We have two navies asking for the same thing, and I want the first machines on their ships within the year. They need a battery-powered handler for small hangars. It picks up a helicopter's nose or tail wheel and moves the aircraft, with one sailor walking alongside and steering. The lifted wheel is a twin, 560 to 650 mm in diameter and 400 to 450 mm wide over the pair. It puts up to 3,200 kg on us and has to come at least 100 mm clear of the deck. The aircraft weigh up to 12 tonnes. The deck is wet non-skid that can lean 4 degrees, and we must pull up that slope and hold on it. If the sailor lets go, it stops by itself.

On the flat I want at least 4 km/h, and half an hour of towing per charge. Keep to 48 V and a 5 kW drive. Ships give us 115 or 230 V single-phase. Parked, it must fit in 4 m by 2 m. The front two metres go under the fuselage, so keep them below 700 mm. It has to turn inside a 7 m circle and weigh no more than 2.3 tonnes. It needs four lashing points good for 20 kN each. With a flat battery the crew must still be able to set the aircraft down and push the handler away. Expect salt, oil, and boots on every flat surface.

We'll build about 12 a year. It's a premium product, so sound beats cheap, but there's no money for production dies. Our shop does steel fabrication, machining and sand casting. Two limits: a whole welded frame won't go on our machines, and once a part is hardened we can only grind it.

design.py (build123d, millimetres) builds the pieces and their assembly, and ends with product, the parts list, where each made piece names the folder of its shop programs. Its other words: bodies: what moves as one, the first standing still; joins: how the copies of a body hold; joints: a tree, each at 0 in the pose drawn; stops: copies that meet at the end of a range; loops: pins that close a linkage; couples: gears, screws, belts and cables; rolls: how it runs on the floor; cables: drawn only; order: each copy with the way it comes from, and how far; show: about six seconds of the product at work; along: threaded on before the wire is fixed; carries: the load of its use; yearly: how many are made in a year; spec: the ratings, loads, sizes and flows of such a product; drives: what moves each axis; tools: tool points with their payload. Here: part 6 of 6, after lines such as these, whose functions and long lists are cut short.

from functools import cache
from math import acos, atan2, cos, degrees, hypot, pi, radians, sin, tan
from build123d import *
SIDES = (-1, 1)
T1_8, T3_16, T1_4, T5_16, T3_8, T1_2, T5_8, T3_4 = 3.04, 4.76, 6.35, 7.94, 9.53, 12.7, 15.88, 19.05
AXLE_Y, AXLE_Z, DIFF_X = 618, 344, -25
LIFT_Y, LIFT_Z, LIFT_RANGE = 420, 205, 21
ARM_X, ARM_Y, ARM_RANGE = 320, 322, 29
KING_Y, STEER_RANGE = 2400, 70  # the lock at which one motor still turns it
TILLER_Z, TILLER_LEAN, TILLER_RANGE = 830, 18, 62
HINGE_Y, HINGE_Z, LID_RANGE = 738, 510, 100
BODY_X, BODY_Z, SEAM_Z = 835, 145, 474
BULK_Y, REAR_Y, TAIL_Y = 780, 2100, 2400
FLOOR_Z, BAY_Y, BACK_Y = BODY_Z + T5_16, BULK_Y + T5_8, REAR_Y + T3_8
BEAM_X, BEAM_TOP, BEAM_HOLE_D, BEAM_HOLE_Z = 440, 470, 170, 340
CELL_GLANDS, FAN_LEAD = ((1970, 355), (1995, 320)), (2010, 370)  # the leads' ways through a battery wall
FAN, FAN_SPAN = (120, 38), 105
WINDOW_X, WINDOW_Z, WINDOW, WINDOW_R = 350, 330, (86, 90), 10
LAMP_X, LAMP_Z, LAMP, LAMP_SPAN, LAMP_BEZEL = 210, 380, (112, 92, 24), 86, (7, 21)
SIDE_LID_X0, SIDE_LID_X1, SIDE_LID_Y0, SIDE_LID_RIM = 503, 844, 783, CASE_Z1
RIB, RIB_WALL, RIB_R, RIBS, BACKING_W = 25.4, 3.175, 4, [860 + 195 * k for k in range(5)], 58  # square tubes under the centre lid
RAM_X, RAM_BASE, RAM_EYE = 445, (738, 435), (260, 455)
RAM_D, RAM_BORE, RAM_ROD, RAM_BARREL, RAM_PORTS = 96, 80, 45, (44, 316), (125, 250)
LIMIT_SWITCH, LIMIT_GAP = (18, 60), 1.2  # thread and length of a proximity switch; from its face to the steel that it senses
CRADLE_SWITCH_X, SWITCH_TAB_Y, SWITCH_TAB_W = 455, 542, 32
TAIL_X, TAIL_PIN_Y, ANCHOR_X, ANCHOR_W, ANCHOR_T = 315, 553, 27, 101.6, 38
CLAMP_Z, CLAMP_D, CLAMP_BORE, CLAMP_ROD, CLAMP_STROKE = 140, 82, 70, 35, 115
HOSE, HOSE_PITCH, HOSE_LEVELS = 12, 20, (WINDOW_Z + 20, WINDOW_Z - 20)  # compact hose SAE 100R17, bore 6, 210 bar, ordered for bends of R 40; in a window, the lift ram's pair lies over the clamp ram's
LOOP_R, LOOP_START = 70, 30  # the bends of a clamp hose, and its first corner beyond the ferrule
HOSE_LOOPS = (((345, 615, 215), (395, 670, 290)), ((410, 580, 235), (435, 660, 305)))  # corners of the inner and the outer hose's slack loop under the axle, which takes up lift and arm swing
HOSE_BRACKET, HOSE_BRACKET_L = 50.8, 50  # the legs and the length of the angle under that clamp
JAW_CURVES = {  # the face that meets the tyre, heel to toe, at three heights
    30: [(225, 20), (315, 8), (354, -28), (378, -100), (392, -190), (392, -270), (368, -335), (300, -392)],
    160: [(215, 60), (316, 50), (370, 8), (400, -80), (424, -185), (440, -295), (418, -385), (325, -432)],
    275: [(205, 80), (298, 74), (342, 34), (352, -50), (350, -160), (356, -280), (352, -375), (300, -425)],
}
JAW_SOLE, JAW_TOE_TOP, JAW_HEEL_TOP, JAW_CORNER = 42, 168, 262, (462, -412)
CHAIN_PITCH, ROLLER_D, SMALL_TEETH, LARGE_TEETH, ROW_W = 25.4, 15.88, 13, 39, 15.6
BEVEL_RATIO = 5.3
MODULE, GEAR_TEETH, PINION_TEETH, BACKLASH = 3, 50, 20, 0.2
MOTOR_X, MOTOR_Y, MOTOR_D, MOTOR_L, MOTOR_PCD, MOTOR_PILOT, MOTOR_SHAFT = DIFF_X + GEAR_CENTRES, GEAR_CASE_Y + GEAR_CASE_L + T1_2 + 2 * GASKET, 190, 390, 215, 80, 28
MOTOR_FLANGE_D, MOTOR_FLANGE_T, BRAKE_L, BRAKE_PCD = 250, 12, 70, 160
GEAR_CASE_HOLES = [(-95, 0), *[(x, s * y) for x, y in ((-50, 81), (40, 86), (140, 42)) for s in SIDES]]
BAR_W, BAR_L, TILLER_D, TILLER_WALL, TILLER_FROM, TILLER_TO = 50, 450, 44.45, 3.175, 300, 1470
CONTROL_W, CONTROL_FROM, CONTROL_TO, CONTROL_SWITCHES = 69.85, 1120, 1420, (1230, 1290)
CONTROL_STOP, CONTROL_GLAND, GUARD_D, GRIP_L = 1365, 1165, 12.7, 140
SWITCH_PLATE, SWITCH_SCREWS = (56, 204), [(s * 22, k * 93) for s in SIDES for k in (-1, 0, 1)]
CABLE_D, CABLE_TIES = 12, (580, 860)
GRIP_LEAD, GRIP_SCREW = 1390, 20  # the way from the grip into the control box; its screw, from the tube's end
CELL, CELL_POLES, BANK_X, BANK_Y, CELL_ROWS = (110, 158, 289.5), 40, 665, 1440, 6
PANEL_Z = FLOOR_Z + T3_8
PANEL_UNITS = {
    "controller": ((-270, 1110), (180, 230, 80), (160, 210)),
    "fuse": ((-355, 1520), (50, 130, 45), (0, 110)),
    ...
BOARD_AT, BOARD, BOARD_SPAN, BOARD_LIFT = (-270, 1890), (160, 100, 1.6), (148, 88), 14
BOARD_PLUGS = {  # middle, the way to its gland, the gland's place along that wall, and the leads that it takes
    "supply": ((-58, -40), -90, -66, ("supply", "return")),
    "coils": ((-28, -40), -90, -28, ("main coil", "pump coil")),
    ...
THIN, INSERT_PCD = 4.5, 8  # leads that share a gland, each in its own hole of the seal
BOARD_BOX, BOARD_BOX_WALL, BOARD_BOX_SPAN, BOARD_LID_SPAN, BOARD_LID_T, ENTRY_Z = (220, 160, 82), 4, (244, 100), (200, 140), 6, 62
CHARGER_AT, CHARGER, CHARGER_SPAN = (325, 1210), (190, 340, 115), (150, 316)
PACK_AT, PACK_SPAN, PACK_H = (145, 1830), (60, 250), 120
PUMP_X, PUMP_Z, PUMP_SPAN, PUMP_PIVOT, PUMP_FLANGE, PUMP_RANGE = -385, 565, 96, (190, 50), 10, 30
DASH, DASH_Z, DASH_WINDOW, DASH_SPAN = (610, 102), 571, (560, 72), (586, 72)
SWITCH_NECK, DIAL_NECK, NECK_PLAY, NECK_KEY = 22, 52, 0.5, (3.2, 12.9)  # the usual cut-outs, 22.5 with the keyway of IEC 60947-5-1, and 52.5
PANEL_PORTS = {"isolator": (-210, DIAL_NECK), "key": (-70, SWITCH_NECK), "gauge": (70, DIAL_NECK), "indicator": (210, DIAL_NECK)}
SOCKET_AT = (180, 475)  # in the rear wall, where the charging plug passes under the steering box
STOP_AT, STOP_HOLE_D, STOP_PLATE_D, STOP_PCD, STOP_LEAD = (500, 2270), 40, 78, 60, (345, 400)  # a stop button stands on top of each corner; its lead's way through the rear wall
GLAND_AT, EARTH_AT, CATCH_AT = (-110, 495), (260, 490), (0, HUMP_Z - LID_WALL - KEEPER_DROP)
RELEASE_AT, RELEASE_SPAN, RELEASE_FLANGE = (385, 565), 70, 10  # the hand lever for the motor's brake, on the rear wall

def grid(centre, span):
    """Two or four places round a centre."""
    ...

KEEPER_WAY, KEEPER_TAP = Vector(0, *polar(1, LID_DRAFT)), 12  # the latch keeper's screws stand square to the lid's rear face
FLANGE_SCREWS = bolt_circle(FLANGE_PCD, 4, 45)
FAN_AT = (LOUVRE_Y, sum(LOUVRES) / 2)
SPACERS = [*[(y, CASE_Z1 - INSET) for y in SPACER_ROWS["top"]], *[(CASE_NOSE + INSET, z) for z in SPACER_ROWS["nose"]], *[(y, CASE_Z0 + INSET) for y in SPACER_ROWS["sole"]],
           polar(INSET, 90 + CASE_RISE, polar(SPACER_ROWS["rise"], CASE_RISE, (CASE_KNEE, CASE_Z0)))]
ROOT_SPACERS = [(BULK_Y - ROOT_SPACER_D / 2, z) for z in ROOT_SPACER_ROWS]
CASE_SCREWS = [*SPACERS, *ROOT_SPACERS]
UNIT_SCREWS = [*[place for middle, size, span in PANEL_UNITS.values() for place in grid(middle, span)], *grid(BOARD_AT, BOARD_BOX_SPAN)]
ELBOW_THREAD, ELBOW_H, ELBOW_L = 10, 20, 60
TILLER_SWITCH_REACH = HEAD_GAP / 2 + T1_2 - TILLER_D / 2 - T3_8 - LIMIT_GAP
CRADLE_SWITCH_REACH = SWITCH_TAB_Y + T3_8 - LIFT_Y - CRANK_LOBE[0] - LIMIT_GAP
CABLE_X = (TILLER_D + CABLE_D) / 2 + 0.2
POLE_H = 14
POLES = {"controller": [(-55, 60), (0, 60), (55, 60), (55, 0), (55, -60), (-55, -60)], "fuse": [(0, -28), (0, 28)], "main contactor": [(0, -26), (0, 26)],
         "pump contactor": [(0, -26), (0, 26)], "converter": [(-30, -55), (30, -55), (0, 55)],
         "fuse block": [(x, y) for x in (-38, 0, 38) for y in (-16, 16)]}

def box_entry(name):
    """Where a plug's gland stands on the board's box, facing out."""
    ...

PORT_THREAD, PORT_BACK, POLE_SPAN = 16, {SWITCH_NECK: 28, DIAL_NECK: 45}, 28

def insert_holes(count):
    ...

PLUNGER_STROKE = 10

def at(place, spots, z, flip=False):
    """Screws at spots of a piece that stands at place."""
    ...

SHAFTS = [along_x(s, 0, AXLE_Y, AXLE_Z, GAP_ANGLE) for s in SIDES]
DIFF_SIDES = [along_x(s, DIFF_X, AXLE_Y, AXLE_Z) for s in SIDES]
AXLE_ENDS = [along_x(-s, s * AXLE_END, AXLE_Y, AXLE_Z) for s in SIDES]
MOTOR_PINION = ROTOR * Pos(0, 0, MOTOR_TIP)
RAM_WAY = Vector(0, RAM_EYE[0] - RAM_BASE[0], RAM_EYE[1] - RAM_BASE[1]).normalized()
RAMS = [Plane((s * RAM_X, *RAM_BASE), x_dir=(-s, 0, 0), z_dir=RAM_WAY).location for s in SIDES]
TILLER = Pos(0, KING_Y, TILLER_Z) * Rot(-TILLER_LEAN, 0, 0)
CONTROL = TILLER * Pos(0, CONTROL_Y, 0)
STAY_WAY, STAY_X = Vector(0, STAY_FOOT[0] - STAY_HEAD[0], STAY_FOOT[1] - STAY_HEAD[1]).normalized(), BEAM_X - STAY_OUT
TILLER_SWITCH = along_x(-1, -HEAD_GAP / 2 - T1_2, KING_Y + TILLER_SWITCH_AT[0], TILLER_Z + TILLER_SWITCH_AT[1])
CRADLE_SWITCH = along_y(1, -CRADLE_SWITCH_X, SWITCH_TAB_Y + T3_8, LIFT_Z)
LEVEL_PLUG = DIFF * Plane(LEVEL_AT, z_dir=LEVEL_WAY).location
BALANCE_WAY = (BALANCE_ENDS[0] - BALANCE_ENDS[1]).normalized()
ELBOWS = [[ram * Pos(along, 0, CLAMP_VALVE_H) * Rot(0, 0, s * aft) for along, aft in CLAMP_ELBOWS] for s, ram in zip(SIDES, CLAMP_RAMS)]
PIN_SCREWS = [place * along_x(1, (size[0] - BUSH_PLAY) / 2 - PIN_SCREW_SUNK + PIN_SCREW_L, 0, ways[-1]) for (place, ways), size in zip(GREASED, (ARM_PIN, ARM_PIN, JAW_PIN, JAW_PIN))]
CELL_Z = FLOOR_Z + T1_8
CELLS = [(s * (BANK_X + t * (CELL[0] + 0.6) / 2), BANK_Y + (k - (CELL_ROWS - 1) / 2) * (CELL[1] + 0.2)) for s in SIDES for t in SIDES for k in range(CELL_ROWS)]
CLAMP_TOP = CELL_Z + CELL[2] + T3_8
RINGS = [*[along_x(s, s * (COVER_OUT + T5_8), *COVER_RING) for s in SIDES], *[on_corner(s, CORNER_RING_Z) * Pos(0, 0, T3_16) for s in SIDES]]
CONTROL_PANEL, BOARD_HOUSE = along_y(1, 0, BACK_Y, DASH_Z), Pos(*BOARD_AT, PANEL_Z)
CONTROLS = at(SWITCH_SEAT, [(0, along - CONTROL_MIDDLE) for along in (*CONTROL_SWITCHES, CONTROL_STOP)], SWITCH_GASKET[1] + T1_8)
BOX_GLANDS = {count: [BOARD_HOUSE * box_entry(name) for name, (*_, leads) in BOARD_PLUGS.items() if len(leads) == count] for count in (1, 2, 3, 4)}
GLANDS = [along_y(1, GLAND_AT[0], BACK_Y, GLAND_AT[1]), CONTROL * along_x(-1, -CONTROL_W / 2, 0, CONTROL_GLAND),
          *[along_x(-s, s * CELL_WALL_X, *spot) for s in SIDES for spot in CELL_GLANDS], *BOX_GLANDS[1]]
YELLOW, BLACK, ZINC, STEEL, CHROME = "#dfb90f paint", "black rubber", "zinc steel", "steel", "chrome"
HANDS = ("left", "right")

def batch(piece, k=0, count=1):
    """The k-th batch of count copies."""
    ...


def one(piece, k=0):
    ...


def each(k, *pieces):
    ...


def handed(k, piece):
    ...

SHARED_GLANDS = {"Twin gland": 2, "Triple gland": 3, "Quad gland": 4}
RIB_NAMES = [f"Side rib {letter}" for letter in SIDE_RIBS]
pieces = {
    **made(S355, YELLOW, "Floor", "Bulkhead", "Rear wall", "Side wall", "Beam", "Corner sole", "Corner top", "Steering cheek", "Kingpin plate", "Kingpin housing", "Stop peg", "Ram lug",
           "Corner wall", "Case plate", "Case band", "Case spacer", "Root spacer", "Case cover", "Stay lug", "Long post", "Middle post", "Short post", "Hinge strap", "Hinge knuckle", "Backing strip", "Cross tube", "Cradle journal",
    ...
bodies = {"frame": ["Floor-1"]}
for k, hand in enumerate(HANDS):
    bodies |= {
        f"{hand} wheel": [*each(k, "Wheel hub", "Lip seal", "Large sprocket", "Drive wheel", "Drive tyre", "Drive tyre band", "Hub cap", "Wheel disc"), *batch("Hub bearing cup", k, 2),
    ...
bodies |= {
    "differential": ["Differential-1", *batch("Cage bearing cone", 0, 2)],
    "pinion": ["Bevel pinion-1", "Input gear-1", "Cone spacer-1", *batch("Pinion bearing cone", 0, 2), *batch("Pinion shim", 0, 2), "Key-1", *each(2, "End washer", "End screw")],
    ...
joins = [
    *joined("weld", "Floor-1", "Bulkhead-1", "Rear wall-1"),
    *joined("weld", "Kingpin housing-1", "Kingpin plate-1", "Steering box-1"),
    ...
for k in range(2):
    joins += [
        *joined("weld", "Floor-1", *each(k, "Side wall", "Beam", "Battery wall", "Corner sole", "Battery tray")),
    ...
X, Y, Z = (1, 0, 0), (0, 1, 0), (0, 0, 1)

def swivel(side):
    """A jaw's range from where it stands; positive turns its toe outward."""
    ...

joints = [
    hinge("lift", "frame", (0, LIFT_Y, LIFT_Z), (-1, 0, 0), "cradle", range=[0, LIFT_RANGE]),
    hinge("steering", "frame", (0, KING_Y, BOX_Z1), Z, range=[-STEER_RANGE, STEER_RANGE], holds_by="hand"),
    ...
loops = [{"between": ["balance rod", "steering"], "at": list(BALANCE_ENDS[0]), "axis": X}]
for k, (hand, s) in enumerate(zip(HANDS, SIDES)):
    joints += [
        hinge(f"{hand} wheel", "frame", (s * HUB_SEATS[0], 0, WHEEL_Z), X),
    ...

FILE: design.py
stops = [
    {"joint": "steering", "at": STEER_RANGE, "between": ["Head cheek-1", "Stop peg-1"]},
    {"joint": "steering", "at": -STEER_RANGE, "between": ["Head cheek-2", "Stop peg-2"]},
    {"joint": "tiller", "at": 0, "between": ["Tiller bar-1", "Hinge pin-4"]},
    {"joint": "tiller", "at": TILLER_RANGE, "between": ["Tiller bar-1", "Stop bar-1"]},
    {"joint": "lid", "at": 0, "between": ["Centre lid-1", "Rear wall-1"]},
    {"joint": "lid", "at": LID_RANGE, "between": ["Hinge strap-1", "Ram lug-1"]},
    *[{"joint": name, "at": end, "between": each(k, "Plunger pin", "Plunger body")} for k, name in enumerate(("plunger", "lid catch")) for end in (0, PLUNGER_STROKE)],
    *[{"joint": f"{hand} jaw", "at": end, "between": [handed(k, "jaw"), handed(k, "arm")]} for k, hand in enumerate(HANDS) for end in swivel(SIDES[k])],
]

# The half shafts follow the differential's cage one to one only when it runs straight; in a turn their mean does
couples = [
    *[{"follows": f"{hand} half shaft", "drive": "traction", "ratio": 1, "between": [one("Side gear", k), "Differential-1"], "unit": True} for k, hand in enumerate(HANDS)],
    *[{"follows": f"{hand} wheel", "drive": f"{hand} half shaft", "ratio": SMALL_TEETH / LARGE_TEETH, "between": each(k, "Large sprocket", "Small sprocket"), "belt": one("Chain", k)}
      for k, hand in enumerate(HANDS)],
    {"follows": "pinion", "drive": "traction", "ratio": BEVEL_RATIO, "between": ["Bevel pinion-1", "Differential-1"], "unit": True},
    {"follows": "rotor", "drive": "pinion", "ratio": -GEAR_TEETH / PINION_TEETH, "between": ["Motor pinion-1", "Input gear-1"]},
]

# Traction: 22.7 N m rated (123 A) and 100 N m peak (540 A) at the motor, 13.25:1 and 92% efficient to the axle; the chains add 3:1.
# The rams work at 175 and 125 bar and 4.5 L/min, are 95% efficient, and are rated at their shortest lever; their strokes end the ranges.
# Both lift rams pull in parallel, though one is named; both clamp rams share one valve; a ram's "brake" is its load-holding or check valve
RATIO = GEAR_TEETH / PINION_TEETH * BEVEL_RATIO
LIFT_LEVER, CLAMP_LEVER = Vector(0, RAM_EYE[0] - LIFT_Y, RAM_EYE[1] - LIFT_Z).cross(RAM_WAY).length, (TAIL_PIN_Y - ARM_Y) * cos(radians(ARM_RANGE))
LIFT_TORQUE = round(2 * 17.5 * pi / 4 * (RAM_BORE**2 - RAM_ROD**2) * 0.95 * LIFT_LEVER / 1000, -2)
CLAMP_TORQUE = round(12.5 * pi / 4 * CLAMP_BORE**2 * 0.95 * CLAMP_LEVER / 1000, -2)
drives = [
    {"joint": "traction", "by": ["Motor-1", "Motor rotor-1"], "rated": round(22.7 * RATIO * 0.92), "peak": round(100 * RATIO * 0.92), "speed": round(2100 * 6 / RATIO), "brake": True},
    {"joint": "lift", "by": ["Lift ram-1", "Lift rod-1"], "rated": LIFT_TORQUE, "peak": LIFT_TORQUE, "speed": 2.3, "brake": True},
    *[{"joint": f"{hand} arm", "by": each(k, "Clamp ram", "Clamp rod"), "rated": CLAMP_TORQUE, "peak": CLAMP_TORQUE, "speed": 2.5, "brake": True} for k, hand in enumerate(HANDS)],
]


def put(way, travel, *what):
    return {"put": [c for item in what for c in ([item] if isinstance(item, str) else item)], "from": list(way), "travel": travel}


def by_way(what, *moves):
    """Each move is (way, travel), from the place outward."""
    return {"put": [what] if isinstance(what, str) else what, "path": [[round(v * travel, 3) for v in way] for way, travel in moves]}


def first(*what):
    return {"put": list(what)}


def group(name, way, travel, *steps):
    """Built aside, then put in."""
    return [{"group": name, "steps": list(steps)}, put(way, travel, "@" + name)]


def toward(place, way=(0, 0, 1)):
    """A direction of a placed piece."""
    return [round(v, 6) for v in (place * Pos(*way)).position - place.position]


def screws_round_tube(screws, places, way, travel):
    """Each comes in from the side, then along the tube."""
    return [{"put": [screw], "path": [[v * travel for v in way], [0, 0, 250 if place.position.Z > AXLE_Z else -200]]} for screw, place in zip(screws, places)]


def bearing(kind, k):
    return each(k, *[f"{kind} bearing {ring}" for ring in (("inner", "outer") if kind in ("Ball", "Shaft") else ("cone", "cup"))])


DOWNWARD, FRONT = (0, 0, -1), (0, -1, 0)
OUT, IN = [(s, 0, 0) for s in SIDES], [(-s, 0, 0) for s in SIDES]
both = lambda steps: [step for k in range(2) for step in steps(k)]

chassis_steps = [
    first("Floor-1"), put(FRONT, 50, "Bulkhead-1"), put(Y, 50, batch("Hose bracket", 0, 2)),
    put(Z, 500, "Rear wall-1"), put(Z, 400, batch("Beam", 0, 2), batch("Battery wall", 0, 2)), put(Z, 100, batch("Root gusset", 0, 2)),
    put(Z, 100, batch("Lid sill", 0, 2)), put(Z, 400, batch("Battery tray", 0, 2)), put(Z, 400, batch("Side wall", 0, 2)), put(Y, 50, batch("Corner sole", 0, 2)), put(Y, 400, batch("Steering cheek", 0, 2)),
    put(Z, 400, batch("Corner wall", 0, 2)), put(Z, 400, batch("Corner doubler", 0, 2)), put(Z, 300, batch("Corner top", 0, 2)),
    *both(lambda k: [put(toward(RINGS[2 + k]), 100, copy) for copy in (one("Ring plate", k), one("Lashing ring", 2 + k))]),
    # The steering box is welded by itself, 600 x 195 x 180, and its bearing seats are finished on the mill before it goes between the cheeks
    *group("steering box", Z, 200, first("Kingpin plate-1"), put(Z, 100, "Steering box-1"), put(Z, 200, "Kingpin housing-1"), put(Z, 60, batch("Stop peg", 0, 2))),
    put(FRONT, 100, batch("Ram lug", 0, 4)), {"put": batch("Lid peg", 0, 2), "path": [[0, 10, 0], [0, 0, 100]]},
    *both(lambda k: group(f"{HANDS[k]} side arm", FRONT, 100, first(one("Case plate", k)), put(OUT[k], 130, one("Case band", k)),
                          put(OUT[k], 130, batch("Case spacer", k, len(SPACERS)), batch("Root spacer", k, len(ROOT_SPACERS))),
                          put(Z, 50, batch("Long post", k, 4), batch("Middle post", k, 2), batch("Short post", k, 2)))),
    put(X, 50, "Switch tab-1"),
    # After this last weld each cover is clamped on its side arm, drilled and reamed in one with the spacers, marked with its side, and taken off for painting
    *both(lambda k: [{"group": f"{HANDS[k]} case cover", "steps": [first(one("Case cover", k)), put(OUT[k], 50, one("Cover doubler", k)), put(OUT[k], 50, one("Lashing ring", k))]}]),
]
weld_groups = [
    *both(lambda k: [{"group": f"{HANDS[k]} axle tube", "steps": [first(handed(k, "axle tube")), put(IN[k], 50, one("Inner flange", k)), put(OUT[k], 50, one("Outer flange", k)),
                                                                  put(IN[k], 40, bearing("Cage", k)), put(IN[k], 80, one("Cage shim", k)), {"put": [one("O-ring", k)], "in_place": "opened"},
                                                                  put(OUT[k], 60, one("Shaft seal", k))]}]),
]
axle_steps = group(
    "axle", FRONT, 1300, first("Axle housing-1"), put(FRONT, 250, "Differential-1", batch("Side gear", 0, 2)),
    *weld_groups, *both(lambda k: [put(OUT[k], 100, f"@{HANDS[k]} axle tube"), *screws_round_tube(batch("Flange screw", k, 4), at(DIFF_SIDES[k], FLANGE_SCREWS, 0), OUT[k], 40)]),
    *group("bevel pinion", Y, 200, first("Bevel pinion-1"), put(Y, 200, "Pinion shim-1"), put(Y, 200, bearing("Pinion", 0))),
    put(Y, 200, "Cone spacer-1"), put(Y, 200, "Pinion shim-2"), put(Y, 200, "Bearing spacer-1"), put(Y, 120, bearing("Pinion", 1)), put(X, 20, "Key-1"),
    put(FRONT, 50, "Cover gasket-1"), put(FRONT, 80, "Axle cover-1"), put(FRONT, 40, batch("Cover bolt", 0, 12)), put(DOWNWARD, 25, "Drain plug-1"),
    put(toward(LEVEL_PLUG), 25, "Level plug-1"), put(Z, 25, "Axle filler plug-1"))
motor_steps = [
    put(Z, 200, batch("Axle shim", 0, 2)), *both(lambda k: screws_round_tube(batch("Axle screw", k, 4), at(AXLE_ENDS[k], FLANGE_SCREWS, 0), IN[k], 60)),
    put(Y, 100, "Nose gasket-1"), *group("gear case", Y, 100, first("Gear case-1"), put(DOWNWARD, 25, "Drain plug-2")), put(Y, 100, batch("Gear case screw", 0, 4)),
    put(Y, 100, "Input gear-1"), put(Y, 50, "End washer-3"), put(Y, 60, "End screw-3"), put(Z, 25, "Filler plug-1"),
    put(Y, 50, "Plate gasket-1"), put(Y, 50, "Motor plate-1"), put(Y, 40, batch("Motor plate screw", 0, len(GEAR_CASE_HOLES))), put(Y, 50, "Motor gasket-1"),
    *group("motor", Y, 100, first("Motor-1", "Motor rotor-1"), put(FRONT, 70, "Motor pinion-1"),
           put(toward(MOTOR_PINION, Y), 20, "Set screw-1"), put(Y, 60, "Brake-1", "Brake hub-1"), put(Y, 80, batch("Brake screw", 0, 3))),
    put(Y, 520, batch("Motor screw", 0, 3)), {"put": ["Motor screw-4"], "path": [[0, 40, 0], [0, 0, 200]]},
]
cradle_steps = [
    *group("cradle", FRONT, 1100, first("Cross tube-1"),
           *both(lambda k: [put(OUT[k], 250, one("Pivot block", k)), put(OUT[k], 100, one("Lift crank", k)), put(OUT[k], 40, one("Cradle journal", k))]), put(Y, 100, "Ram anchor-1"),
           put(Z, 80, "Pivot bush-1", "Pivot bush-3"), put(DOWNWARD, 80, "Pivot bush-2", "Pivot bush-4"),
           *both(lambda k: [
               {"group": f"{HANDS[k]} arm", "steps": [first(handed(k, "arm")), put(Z, 50, one("Pin bush", 2 * k)), put(DOWNWARD, 50, one("Pin bush", 1 + 2 * k))]},
               by_way(f"@{HANDS[k]} arm", (IN[k], 150), (FRONT, 12), (DOWNWARD, 300)),
               put(Z, 260, one("Arm pin", k)), put(DOWNWARD, 15, one("Arm circlip", k)), put(Z, 30, one("Grease nipple", k)), put(Z, 15, one("Pin cap", k)),
               put(Y, 40, one("Pin screw", k)),
               *group(f"{HANDS[k]} jaw", (-SIDES[k] * 0.6, -0.8, 0), 200, first(handed(k, "jaw")), put(IN[k], 250, handed(k, "lining"))),
               put(Z, 170, one("Jaw pin", k)), put(DOWNWARD, 15, one("Jaw circlip", k)), put(DOWNWARD, 30, one("Grease nipple", 2 + k)),
               put(toward(PIN_SCREWS[2 + k]), 40, one("Pin screw", 2 + k)),
               *group(f"{HANDS[k]} cradle bearing", OUT[k], 60, first(one("Cradle housing", k)), put(IN[k], 50, one("Cradle bush", k)), put(Z, 20, one("Grease nipple", 4 + k)))]),
           *both(lambda k: [put(Y, 100, each(k, "Clamp ram", "Clamp rod"))]), put(Z, 100, batch("Clamp pin", 0, 4)), put(DOWNWARD, 15, batch("Clamp circlip", 0, 4)),
           put(Z, 30, batch("Hose elbow", 0, 4))),
    put(Z, 400, batch("Cradle shim", 0, 2)),
    *both(lambda k: [put(OUT[k], 160, batch("Housing screw", k, 4)), put(OUT[k], 160, batch("Housing dowel", k, 2)), put(Z, 200, each(k, "Lift ram", "Lift rod", "Rod end")),
                     put(IN[k], 105, one("Ram pin", k), one("Ram pin", 2 + k)), *[put(OUT[k], 12, one(piece, k), one(piece, 2 + k)) for piece in ("Ram washer", "Ram circlip")]]),
    put(Y, 50, "Cradle switch-1"),
]
wheel_steps = both(lambda k: [
    *group(f"{HANDS[k]} half shaft", OUT[k], 700, first(handed(k, "half shaft")), put(IN[k], 600, bearing("Shaft", k)), put(IN[k], 600, one("Shaft collar", k)),
           put(toward(SHAFTS[k], X), 20, one("Sprocket key", k))),
    put(OUT[k], 150, one("Retainer shim", k)), put(OUT[k], 150, one("Bearing retainer", k)), put(OUT[k], 150, batch("Retainer screw", k, 4)),
    put(OUT[k], 130, one("Small sprocket", k)), put(OUT[k], 50, one("End washer", k)), put(OUT[k], 70, one("End screw", k)),
    put(OUT[k], 150, one("Stub axle", k)), put(OUT[k], 320, batch("Stub screw", k, 6)),
    *group(f"{HANDS[k]} hub", OUT[k], 300, first(one("Wheel hub", k)), put(IN[k], 80, bearing("Hub", 2 * k)), put(OUT[k], 80, bearing("Hub", 2 * k + 1)),
           put(IN[k], 30, one("Lip seal", k)), put(IN[k], 40, one("Large sprocket", k)), put(IN[k], 60, batch("Sprocket screw", k, 6))),
    put(OUT[k], 40, one("Tab washer", k)), put(OUT[k], 40, one("Hub nut", k)), {"put": [one("Chain", k)], "in_place": "threaded"},
    put(OUT[k], 130, one("Chain slipper", k)), put(OUT[k], 140, one("Slipper screw", k)),
    put(OUT[k], 250, f"@{HANDS[k]} case cover"),
    put(OUT[k], 50, batch("Case screw", k, len(CASE_SCREWS)), one("Inspection plug", k)), put(OUT[k], 40, one("Hub cap", k)),
    *group(f"{HANDS[k]} wheel", OUT[k], 200, first(one("Drive wheel", k)), put(OUT[k], 150, each(k, "Drive tyre", "Drive tyre band"))),
    put(OUT[k], 100, batch("Wheel bolt", k, 6)), put(OUT[k], 30, one("Wheel disc", k)), put(OUT[k], 30, batch("Disc screw", k, 3)),
])
ALONG_TILLER, BEHIND_TILLER = toward(TILLER), toward(TILLER, Y)
steering_steps = [
    put(DOWNWARD, 60, bearing("Hub", 4)), put(DOWNWARD, 30, "Lip seal-3"), put(Z, 60, bearing("Hub", 5)),
    *group("fork", DOWNWARD, 250, first("Fork crown-1"), put(Z, 40, "Kingpin-1"), put(DOWNWARD, 40, batch("Fork leg", 0, 2)),
           *group("rear wheel", DOWNWARD, 350, first("Rear wheel-1"), put(X, 150, "Rear tyre-1", "Rear tyre band-1"), *both(lambda k: [put(OUT[k], 40, bearing("Ball", k))])),
           *both(lambda k: [put(Y, 80, one("Wheel spacer", k))]), put(X, 230, "Wheel pin-1"), put(OUT[0], 15, "Wheel washer-1"), put(OUT[0], 15, "Wheel circlip-1")),
    put(Z, 80, "Locknut-1"), put(X, 20, "Key-2"), put(Z, 80, "Felt ring-1"),
    *group("head", Z, 100, first("Steering head-1"), put(Z, 60, batch("Head cheek", 0, 2)), put(X, 100, "Stop bar-1")),
    {"put": ["End washer-4"], "path": [[0, 0, 5], [0, -120, 0]]}, put(Z, 250, "End screw-4"),
    {"group": "tiller", "steps": [
        first("Tiller tube-1"), *both(lambda k: [put(OUT[k], 30, one("Tiller bar", k))]), put(OUT[0], 90, "Tiller bolt-1"), put(X, 30, "Tiller nut-1"),
        put(BEHIND_TILLER, 30, "Control box-1"), put(BEHIND_TILLER, 30, "Grip guard-1"),
        by_way("Grommet-1", (BEHIND_TILLER, 10), (ALONG_TILLER, 50)), put(OUT[0], 30, "Cable gland-2"), put(X, 20, "Switch gasket-1"),
        *group("switch plate", X, 50, first("Switch plate-1"), put(X, 50, batch("Function switch", 0, 2), "Stop button-3"), put(OUT[0], 40, batch("Switch nut", 1, 3))),
        put(X, 40, batch("Switch plate screw", 0, len(SWITCH_SCREWS))),
        put(toward(TILLER, DOWNWARD), 30, "Box plug-1"), put(ALONG_TILLER, 25, "Box plug-2"), put(ALONG_TILLER, 60, "Twist grip-1"), put(X, 25, "Grip screw-1")]},
    by_way("@tiller", (BEHIND_TILLER, 54), (ALONG_TILLER, 300)),
    put(X, 110, batch("Hinge pin", 1, 2)), put(OUT[0], 15, batch("Hinge washer", 1, 2)), put(OUT[0], 15, batch("Hinge circlip", 1, 2)), put(OUT[0], 30, "Tiller switch-1"),
    put(X, 40, "Plunger body-1", "Plunger pin-1"), {"put": batch("Cable tie", 0, 2), "in_place": "tied"},
    by_way(each(0, "Balance tube", "Balance rod", "Balance stud", "Balance foot"), (X, 12), (BALANCE_WAY, 115), (Y, 150)),
]
fitting_steps = [
    {"put": ["Grommet-2", "Grommet-3"], "path": [[0, 15, 0], [0, 0, 200]]}, *both(lambda k: [{"put": [one("Beam trim", k)], "path": [[15 * v for v in IN[k]], [0, 0, 300]]}]),
    *both(lambda k: [by_way([*batch("Cable gland", 1 + k, 2), one("Grommet", 3 + k)], (IN[k], 45), (Z, 250)), put(Z, 350, one("Battery fan", k)),
                     by_way(batch("Fan screw", k, 4), (IN[k], 55), (Z, 350))]),
    by_way(["Grommet-6", "Grommet-7"], (FRONT, 15), (Z, 250)), put(Z, 100, batch("Lid seal", 0, 2)), put(X, 20, "Data plate-1"),
    *group("electrics", Z, 500, first("Electrics panel-1"), put(Z, 50, each(0, "Traction controller", "Main fuse", "Main contactor", "Pump contactor", "Converter", "Fuse block", "Board box")),
           put(Z, 150, batch("Unit screw", 0, len(UNIT_SCREWS))), put(Z, 100, "Interlock board-1"), put(Z, 100, batch("Board screw", 0, 4)),
           *[put(toward(GLANDS[k]), 20, one("Cable gland", k)) for k in range(6, len(GLANDS))],
           *[put(toward(place), 20, one(name, k)) for name, count in SHARED_GLANDS.items() for k, place in enumerate(BOX_GLANDS[count])], put(Z, 30, "Board box lid-1"), put(Z, 40, batch("Box lid screw", 0, 4))),
    put(Z, 500, batch("Panel washer", 0, 4)), put(Z, 500, batch("Panel screw", 0, 4)), put(Z, 500, "Charger-1", "Power pack-1"), put(Z, 500, batch("Foot screw", 0, 8)),
    put(Z, 200, "Earth washer-1"), by_way("Earth screw-1", (FRONT, 20), (Z, 200)),
    put(Y, 70, "Charging socket-1"), by_way("Ring nut-4", (FRONT, 45), (Z, 200)),
    *both(lambda k: group(f"{HANDS[k]} stop", Z, 50, first(one("Stop plate", k)), put(Z, 50, one("Stop button", k)), put(DOWNWARD, 40, one("Switch nut", k)))),
    put(Z, 50, batch("Stop plate screw", 0, 6)),
    *group("control panel", Y, 70, first("Control panel-1"), put(Y, 70, each(0, "Isolator", "Key switch", "Pressure gauge", "Charge indicator")), put(FRONT, 70, "Switch nut-3", batch("Ring nut", 0, 3))),
    put(Y, 45, batch("Control panel screw", 0, 4), "Cable gland-1"),
    put(Y, 100, "Hand pump-1", "Pump lever-1"), put(Y, 40, batch("Pump screw", 0, 2)),
    put(Y, 100, "Release lever-1"), put(Y, 40, batch("Release screw", 0, 2)), put(Y, 200, batch("Valve rod", 0, 2)),
    *both(lambda k: [put(Z, 250, each(k, "Lamp", "Lamp bezel"))]), put(FRONT, 40, batch("Lamp screw", 0, 4)), {"put": batch("Window trim", 0, 2), "path": [[0, -20, 0], [0, 0, 250]]},
    # The clamp rams' hoses are laid between the halves with the cradle down and the arms open, untwisted and with their loops drawn out
    *[put(Z, 250, batch(piece, k, 2)) for piece, k in (("Hose clamp", 0), ("Hose clamp", 1), ("Hose clamp cover", 0), ("Hose clamp screw", 0))],
    *[put(Z, 500, cell) for cell in batch("Cell", 0, len(CELLS))], put(Z, 200, batch("Battery clamp", 0, 2)),
    put(Z, 400, batch("Tie rod", 0, 4)), put(Z, 200, batch("Tie nut", 0, 4)), put(DOWNWARD, 30, batch("Tie nut", 1, 4)),
    *both(lambda k: [{"group": f"{HANDS[k]} side lid", "steps": [first(handed(k, "side lid")), put(DOWNWARD, 200, each(k, "Lid keeper", *RIB_NAMES)), put(Y, 30, one("Latch keeper", k)),
                                                                 *[by_way(batch(piece, k, 2), (-KEEPER_WAY, 30), (DOWNWARD, 100)) for piece in ("Keeper washer", "Keeper screw")]]},
                     by_way(f"@{HANDS[k]} side lid", (Y, 15), (Z, 200))]),
    by_way(batch("Lid latch", 0, 2), (Z, 8), (Y, 60), (Z, 200)), put(Z, 200, batch("Latch screw", 0, 2)),
    *group("lid frame", Z, 250, first("Backing strip-1"), put(X, 30, batch("Lid rib", 0, len(RIBS))), put(X, 30, "Backing strip-2"), put(DOWNWARD, 30, batch("Stay lug", 0, 2))),
    *both(lambda k: [by_way([*each(k, "Stay tube", "Stay rod", "Stay stud"), one("Stay stud", 2 + k)], (IN[k], 40), (-STAY_WAY, 600))]),
    *group("centre lid", Z, 250, first("Centre lid-1"), put(DOWNWARD, 200, "Lid keeper-3"), put(Z, 20, "Tread plate-1"),
           put(Z, 30, batch("Tread screw", 0, 4)), put(DOWNWARD, 200, batch("Tread nut", 0, 4))),
    *both(lambda k: group(f"{HANDS[k]} hinge", Z, 100, first(one("Hinge strap", k)), put(DOWNWARD, 30, one("Hinge knuckle", k)))),
    put(Z, 40, batch("Strap screw", 0, 12), batch("Rib screw", 0, 2)), put(Y, 40, "Plunger body-2", "Plunger pin-2"),
    *both(lambda k: [put(IN[k], 105, one("Hinge pin", k)), put(OUT[k], 12, one("Hinge washer", k)), put(OUT[k], 12, one("Hinge circlip", k)), put(Z, 400, one("Wear pad", k))]),
    put(Z, 30, batch("Post shim", 0, 16)), put(Z, 550, "Left fairing-1", "Right fairing-1"), put(Z, 80, batch("Fairing screw", 0, 12), batch("Knob screw", 0, 4)),
]


def lead(diameter, *corners, finish=BLACK, radius=0):
    """A cable through corners (x, y, z), on the frame, or (body, point); each corner is rounded."""
    bodies_at = [c[0] if len(c) == 2 else "frame" for c in corners]
    points = [Vector(c[1] if len(c) == 2 else c) for c in corners]
    legs = [b - a for a, b in zip(points, points[1:])]
    rooms = [leg.length * (0.48 if 0 < k < len(legs) - 1 else 0.95) for k, leg in enumerate(legs)]
    stations = [(bodies_at[0], points[0], legs[0])]
    for k in range(1, len(legs)):
        setback = min((radius or 4 * diameter) * tan(radians(legs[k - 1].get_angle(legs[k])) / 2), rooms[k - 1], rooms[k])
        stations += [(bodies_at[k], points[k] + leg.normalized() * way * setback, leg) for way, leg in zip(SIDES, legs[k - 1:])]
    stations.append((bodies_at[-1], points[-1], legs[-1]))
    return {"d": diameter, "finish": finish, "through": [[body, [round(v, 2) for v in point], [round(v, 4) for v in way.normalized()]] for body, point, way in stations]}


def on(body, place, *point):
    return body, (place * Pos(*point)).position


def terminal(name, k, height):
    """A stud of a unit on the panel, and the point above it at height."""
    (x, y), size, _ = PANEL_UNITS[name]
    return [(x + POLES[name][k][0], y + POLES[name][k][1], z) for z in (PANEL_Z + size[2] + POLE_H, height)]


def plug(name, height):
    """A lead from its header on the board, out through its own hole of the header's gland, and up to height."""
    header, middle, leads = next((header, middle, leads) for header, (middle, *_, leads) in BOARD_PLUGS.items() if name in leads)
    k, entry = leads.index(name), BOARD_HOUSE * box_entry(header)
    (aside, up), out = insert_holes(len(leads))[k], 65 if name == "tiller" else 50 + 5 * k * (len(leads) > 2)
    start = (BOARD_HOUSE * Pos(*middle, BOARD_LIFT + BOARD[2] + PLUG_H)).position + Vector(toward(entry, X)) * aside
    return [tuple(start), *[tuple((entry * Pos(aside, y, z)).position) for y, z in ((up, -HEADER_IN), (up, out), (height - PANEL_Z - ENTRY_Z, out))]]


def port(name, aside=0, stud=0):
    """From the back of a device in the control panel, forward."""
    x, neck = PANEL_PORTS[name]
    return [(x + aside, y, DASH_Z) for y in (BACK_Y + T1_8 - PORT_BACK[neck] - stud, REAR_Y - 95 - stud)]


def socket_lead(aside=0):
    return [(SOCKET_AT[0] + aside, y, SOCKET_AT[1]) for y in (BACK_Y - PORT_BACK[DIAL_NECK], REAR_Y - 95)]


def stop_lead(side):
    """From the bay, through the rear wall into a corner, and up to its stop button."""
    (x, z), (button_x, y) = STOP_LEAD, STOP_AT
    return [(side * x, REAR_Y - 40, z), (side * x, BACK_Y + 40, z), (side * button_x, y, z), (side * button_x, y, SIDE_LID_RIM + T1_8 - PORT_BACK[SWITCH_NECK])]

def bank_end(side, column, y, height):
    """From a rear cell's pole, back and down."""
    x, last = side * (BANK_X + column * (CELL[0] + 0.6) / 2), CELLS[-1][1] + CELL_POLES + 12
    return [(x, last, POLE_Z), (x, y, POLE_Z), (x, y, height)]


def coil(name):
    x, y = PANEL_UNITS[name][0]
    return [(x + 22, y + 150, 300), (x + 22, y + 95, 240), (x + 22, y + 44, 240)]


def fan_lead(side):
    """From a fan, through the battery wall and the beam."""
    x, (y, z) = side * (BODY_X - T1_4 - FAN[1] / 2), FAN_LEAD
    return [(x, y, FAN_AT[1] + FAN[0] / 2), (x, y, z), (side * (BEAM_X - 40), y, z)]


def hose_to_pack(side, lane, level):
    """From the bay, through a window in the bulkhead and along the beam, to the pack's manifold."""
    window, run, mouth = side * (WINDOW_X + HOSE_PITCH * (lane - 0.5)), side * (375 + 20 * lane), PACK_AT[0] + side * (12 + 20 * lane)
    low, high, turn = HOSE_LEVELS[level], 400 - 20 * level, 1500 + 20 * lane
    return [(window, BULK_Y - 45, low), (window, BAY_Y + 50, low), (run, 1000, high), (run, turn, high), (mouth, turn + 130, low - 20), (mouth, PACK_AT[1] - 85, low - 20)]


def clamp_hose(body, elbow, side, lane):
    """From a clamp ram's elbow, outward in a slack loop, back in through the window, and straight through the clamp behind it."""
    _, (x, _, z), *onward = hose_to_pack(side, lane, 1)
    return lead(HOSE, *[on(body, elbow, ELBOW_L + more, 0, ELBOW_H) for more in (0, LOOP_START)], *[(side * out, y, high) for out, y, high in HOSE_LOOPS[lane]],
                (x, BULK_Y, z), (x, BAY_Y + HOSE_BRACKET + HOSE, z), *onward, radius=LOOP_R)


POLE_Z, PLUG_H, HEADER_IN = CELL_Z + CELL[2] + POLE_H / 2, 6, 40
HEAVY, LIGHT, RED = 12, 6, "#b3261e rubber"
BOX_FACE, BOX_Y, BOX_Z = MOTOR_X - 65, MOTOR_Y + MOTOR_L - 70, AXLE_Z + MOTOR_D / 2 + 10
PACK_END, CHARGER_END = PACK_AT[0] - 245, CHARGER_AT[1] + CHARGER_SPAN[1] / 2 - 11
SOLENOIDS = dict(zip(("raise", "lower", "close", "open"), grid(PACK_AT, (46, 150))))
INTO_BOX = on("tiller", CONTROL, -CONTROL_W / 2 + 9, 0, CONTROL_GLAND)

# Rails: 48 V from 24 cells, 600 A peak, by way of the 355 A fuse, the isolator and the main contactor, in 50 mm2 cable;
#        the fuse block guards the thinner branches: pump motor 100 A, charger 40 A, converter, charge indicator and the controller's logic 15 A;
#        24 V from the converter to the interlock board, fused there at 10 A; the board's 0 V returns to battery minus, which the controller's signals share;
#        96 to 260 V AC, 20 A, from the charging socket to the charger, in 2.5 mm2 cable with its earth; the chassis has its own earth screw.
# Traction motor: armature (two 50 mm2), field and speed sensor from the traction controller. Pump motor, 60 A: from the pump contactor.
# Brake, 2.5 A, the four valve solenoids, 1.2 A each, and both contactors' coils: drivers on the board, one two-core cable each.
# The key (on or tow), the three stop buttons and the socket's interlock lie in series with the relay that feeds those outputs.
# With that loop closed and the key at on, the controller is enabled: it checks that the main contactor has opened, precharges, and closes it without load.
# It then stays closed until the key, a stop button or a fault opens it. The pump contactor switches the pump, and closes only after the main contactor.
# The brake lifts only with the dead man held, and the controller's release or the key at tow. Its coil and the main contactor's are quenched by suppressor diodes.
# Twist grip (dead man, two-way throttle, body contact), function switches and the third stop button: the twelve-core tiller cable. Lamps: from the key.
# The body contact opens the controller's emergency reverse input. The tiller switch lies in series with the dead man, so that the tug is braked with the tiller up or right down.
# The cradle switch lies in series with the function that opens the jaws, and is closed only while they are within 30 of their lowest place.
# Battery fans, 0.4 A each: from the charger, which charges only while both turn, and runs them on for an hour.
cables = [
    *[lead(HEAVY, (x, y + CELL_POLES + 12, POLE_Z), (x, y + CELL[1] - CELL_POLES - 12, POLE_Z)) for k, (x, y) in enumerate(CELLS) if (k + 1) % CELL_ROWS],
    *[lead(HEAVY, *[(s * BANK_X + t * CELL[0] / 2, CELLS[0][1] - CELL_POLES, CLAMP_TOP + HEAVY / 2 + 2) for t in SIDES]) for s in SIDES],
    lead(HEAVY, *bank_end(-1, 1, *CELL_GLANDS[1]), *bank_end(1, 1, *CELL_GLANDS[1])[::-1]),
    lead(HEAVY, *bank_end(-1, -1, *CELL_GLANDS[0]), (-375, *CELL_GLANDS[0]), *terminal("fuse", 1, CELL_GLANDS[0][1])[::-1], finish=RED),
    lead(HEAVY, *terminal("fuse", 0, 430), (-240, 1840, 430), *port("isolator", -POLE_SPAN / 2, POLE_H)[::-1], finish=RED),
    lead(HEAVY, *port("isolator", POLE_SPAN / 2, POLE_H), (-195, 1840, 455), *terminal("main contactor", 1, 455)[::-1], finish=RED),
    lead(HEAVY, *terminal("main contactor", 0, 345), *terminal("controller", 0, 345)[::-1], finish=RED),
    lead(HEAVY, *bank_end(1, -1, *CELL_GLANDS[0]), (-140, *CELL_GLANDS[0]), (-130, 1300, 355), *terminal("controller", 1, 355)[::-1]),
    *[lead(d, *terminal("controller", k, BOX_Z), (BOX_FACE - 90, BOX_Y + y, BOX_Z), (BOX_FACE, BOX_Y + y, BOX_Z)) for d, k, y in ((HEAVY, 2, 18), (HEAVY, 3, 0), (8, 4, -18))],
    lead(4, *terminal("controller", 5, BOX_Z - 22), (BOX_FACE - 50, BOX_Y - 18, BOX_Z - 22), (BOX_FACE, BOX_Y - 18, BOX_Z - 22)),
    lead(9, *terminal("main contactor", 0, 395), *terminal("fuse block", 4, 395)[::-1], finish=RED),
    lead(9, *terminal("fuse block", 5, 410), *terminal("pump contactor", 0, 410)[::-1], finish=RED),
    lead(9, *terminal("pump contactor", 1, 335), (PACK_END - 65, 1700, 335), (PACK_END - 65, PACK_AT[1] - 25, 295), (PACK_END, PACK_AT[1] - 25, 295), finish=RED),
    lead(9, (PACK_END, PACK_AT[1] + 25, 295), (PACK_END - 80, PACK_AT[1] + 25, 295), (-270, 1430, 320), *terminal("controller", 1, 320)[::-1]),
    lead(LIGHT, *terminal("main contactor", 1, 330), *terminal("fuse block", 2, 330)[::-1], finish=RED),
    lead(LIGHT, *terminal("fuse block", 3, 315), *terminal("converter", 0, 315)[::-1], finish=RED),
    lead(LIGHT, *terminal("controller", 1, 300), (-265, 1400, 300), *terminal("converter", 1, 300)[::-1]),
    *[lead(4, *terminal("converter", k, 480), (0, 1900, 480), *port("indicator", 6 * k - 3)[::-1]) for k in (0, 1)],
    lead(THIN, *terminal("converter", 2, 280), *plug("supply", 280)[::-1], finish=RED),
    lead(THIN, *terminal("converter", 1, 290), *plug("return", 290)[::-1]),
    lead(11, *socket_lead(), (410, 1850, 470), (380, 1600, 260), (380, 1450, 215), (380, CHARGER_END, 215), finish="#d9711c rubber"),
    lead(7, (300, CHARGER_END, 215), (300, 1520, 215), (-100, 1520, 290), (-150, 1660, 270), *terminal("fuse block", 1, 270)[::-1], finish=RED),
    lead(7, *terminal("fuse block", 0, 290), *terminal("fuse", 0, 290)[::-1], finish=RED),
    lead(4, *socket_lead(8), (EARTH_AT[0], REAR_Y - 85, EARTH_AT[1]), (EARTH_AT[0], REAR_Y - 7.6, EARTH_AT[1]), finish="#4c9a2a rubber"),
    lead(7, (270, CHARGER_END, 215), (270, 1460, 215), (-120, 1460, 310), (-130, 1250, 310), *terminal("controller", 1, 310)[::-1]),
    lead(THIN, *plug("key", 525), (-120, REAR_Y - 110, 525), *port("key")[::-1]),
    lead(THIN, *plug("cradle switch", 445), (-300, 1440, 445), (-300, 960, 445), (-WINDOW_X - 30, BAY_Y + 50, WINDOW_Z),
         *[(-x, BULK_Y - 20, WINDOW_Z) for x in (WINDOW_X + 30, CRADLE_SWITCH_X)],  # along the bulkhead, and down outside the hoses' loops
         *[on("frame", CRADLE_SWITCH, 0, 0, LIMIT_SWITCH[1] - CRADLE_SWITCH_REACH + more) for more in (50, 0)]),
    lead(THIN, *plug("left stop", STOP_LEAD[1]), *stop_lead(-1)),
    lead(THIN, *plug("right stop", STOP_LEAD[1]), (-260, REAR_Y - 40, STOP_LEAD[1]), *stop_lead(1)),
    lead(THIN, *plug("socket", 505), (SOCKET_AT[0] - 50, REAR_Y - 110, 505), *socket_lead(-8)[::-1]),
    lead(THIN, *plug("main coil", 300), *coil("main contactor")),
    lead(THIN, *plug("pump coil", 300), *coil("pump contactor")),
    lead(LIGHT, *plug("brake", AXLE_Z + 30), (-90, MOTOR_Y + MOTOR_L + 25, AXLE_Z), (MOTOR_X - MOTOR_D / 2 + 2, MOTOR_Y + MOTOR_L + 25, AXLE_Z)),
    lead(LIGHT, (RELEASE_AT[0], BACK_Y - 16, RELEASE_AT[1]), (RELEASE_AT[0], 2040, RELEASE_AT[1]), (RELEASE_AT[0], 1960, 500), (230, 1700, 490),
         (MOTOR_X, 1450, AXLE_Z + 70), (MOTOR_X, MOTOR_Y + MOTOR_L + BRAKE_L - 18, AXLE_Z + 70), radius=80),  # the brake's release cable
    lead(8, *plug("controller", 370), *terminal("controller", 5, 370)[::-1]),
    lead(4, *terminal("fuse block", 3, 385), *terminal("controller", 5, 385)[::-1], finish=RED),
    lead(LIGHT, *fan_lead(-1), (-330, 1990, 395), (250, 1985, 395), (280, 1940, 430), (280, 1650, 430), (325, 1480, 215), (325, CHARGER_END, 215)),
    lead(LIGHT, *fan_lead(1), (300, 1960, 430), (300, 1650, 430), (345, 1480, 215), (345, CHARGER_END, 215)),
    *[lead(THIN, *plug(f"{hand} lamp", 420), (s * 245, 1440, 420), (s * 245, 900, 420), (s * LAMP_X, BAY_Y + 40, LAMP_Z), (s * LAMP_X, BULK_Y, LAMP_Z)) for hand, s in zip(HANDS, SIDES)],
    *[lead(THIN, *plug(name, 445), (x, y, 445), (x, y, FLOOR_Z + PACK_H + 132)) for name, (x, y) in SOLENOIDS.items()],

    lead(CABLE_D, *plug("tiller", GLAND_AT[1]), (GLAND_AT[0], REAR_Y - 80, GLAND_AT[1]), (GLAND_AT[0], BACK_Y + 24, GLAND_AT[1]), radius=3 * CABLE_D),
    lead(CABLE_D, (GLAND_AT[0], BACK_Y + 24, GLAND_AT[1]), (GLAND_AT[0], 2200, GLAND_AT[1]), (-60, 2200, 800), (-95, 2215, 990), (-235, 2235, 965), (-240, 2255, 720), (-105, 2262, 605),
         (45, 2258, 665), (45, 2255, 825), on("tiller", TILLER, -50, -110, 110), on("tiller", TILLER, -48, -10, 330), on("tiller", TILLER, -47, 0, 450),
         *[on("tiller", TILLER, -CABLE_X, 0, along + 35 * way) for along, way in zip(CABLE_TIES, SIDES)], on("tiller", TILLER, -40, 20, 1000), on("tiller", CONTROL, -150, 0, CONTROL_GLAND), INTO_BOX, radius=90),
    *[lead(3, INTO_BOX, on("tiller", CONTROL, -14, 0, CONTROL_GLAND), on("tiller", CONTROL, -14, 0, z), on("tiller", switch, 0, 0, -PORT_BACK[SWITCH_NECK]))
      for z, switch in zip((*CONTROL_SWITCHES, CONTROL_STOP), CONTROLS)],
    lead(4, *[on("steering", TILLER_SWITCH, 0, 0, LIMIT_SWITCH[1] - TILLER_SWITCH_REACH + more) for more in (0, 40)],
         *[on("tiller", TILLER, *spot) for spot in ((-110, 20, 70), (-60, 50, 160), (0, 50, 200), (0, -12, TILLER_FROM - 30), (0, -12, TILLER_TO - 40))], radius=50),
    lead(4, INTO_BOX, on("tiller", CONTROL, -6, 0, CONTROL_GLAND), on("tiller", CONTROL, 0, -12, GRIP_LEAD), on("tiller", TILLER, 0, 0, GRIP_LEAD), on("tiller", TILLER, 0, 0, TILLER_TO - 40)),

    *[lead(HOSE, on(f"{hand} ram", ram, RAM_BORE / 2 + 17, 0, along - 14), on(f"{hand} ram", ram, 105 - 20 * lane, 0, along - 65), *hose_to_pack(s, lane, 0))
      for hand, s, ram in zip(HANDS, SIDES, RAMS) for lane, along in enumerate(RAM_PORTS[::-1])],
    *[clamp_hose(f"{hand} clamp ram", elbow, s, lane) for hand, s, pair in zip(HANDS, SIDES, ELBOWS) for lane, elbow in enumerate(pair)],
    *[lead(10, (PUMP_X, BACK_Y, PUMP_Z + 14 * s), (PUMP_X, 2060 - 8 * s, PUMP_Z + 14 * s), (PUMP_X, 2060 - 8 * s, 250), (PACK_AT[0] - 20 * s, 2060 - 8 * s, 250),
           (PACK_AT[0] - 20 * s, PACK_AT[1] + 85, 250)) for s in SIDES],
    lead(LIGHT, *port("gauge"), (PANEL_PORTS["gauge"][0], 2020, 295), (PACK_AT[0], 2020, 295), (PACK_AT[0], PACK_AT[1] + 85, 295)),  # clear of the valve rods
]

CLOSED = {"left arm": ARM_RANGE, "right arm": ARM_RANGE, "left jaw": swivel(-1)[1] - 1, "right jaw": swivel(1)[1] - 1}
PAYLOAD, JAW_MIDDLE = 3200, -200
product = {
    "name": "Shipboard helicopter handler",
    "yearly": 12,
    "pieces": pieces, "bodies": bodies, "joins": joins, "joints": joints, "loops": loops, "stops": stops, "couples": couples, "drives": drives, "cables": cables,
    "rolls": {"along": [0, -1, 0], "wheels": [["left wheel", "Drive tyre-1"], ["right wheel", "Drive tyre-2"], ["rear wheel", "Rear tyre-1"]], "driven_by": "left wheel"},
    "tools": [{"on": handed(k, "jaw"), "at": [s * JAW_CURVES[160][4][0], JAW_MIDDLE, JAW_TOE_TOP], "payload_kg": PAYLOAD / 2} for k, s in enumerate(SIDES)],
    "carries": [{"on": ["Left jaw-1", "Right jaw-1"], "newtons": round(PAYLOAD * 9.81, -2)}],
    "order": [*chassis_steps, *axle_steps, *motor_steps, *cradle_steps, *wheel_steps, *steering_steps, *fitting_steps],
    "show": [
        {"move": {"plunger": PLUNGER_STROKE}, "seconds": 0.3},
        {"move": {"tiller": 50}, "seconds": 0.8},
        {"move": {"traction": 420}, "seconds": 1.3},
        {"move": CLOSED, "seconds": 1.2},
        {"move": {"lift": LIFT_RANGE}, "seconds": 1.2},
        {"move": {"traction": -280}, "seconds": 1.5},
        {"move": {"steering": 45}, "seconds": 0.7},
    ],
    "spec": {"grams": 1900000, "volts": 48, "watts": 5000},
}
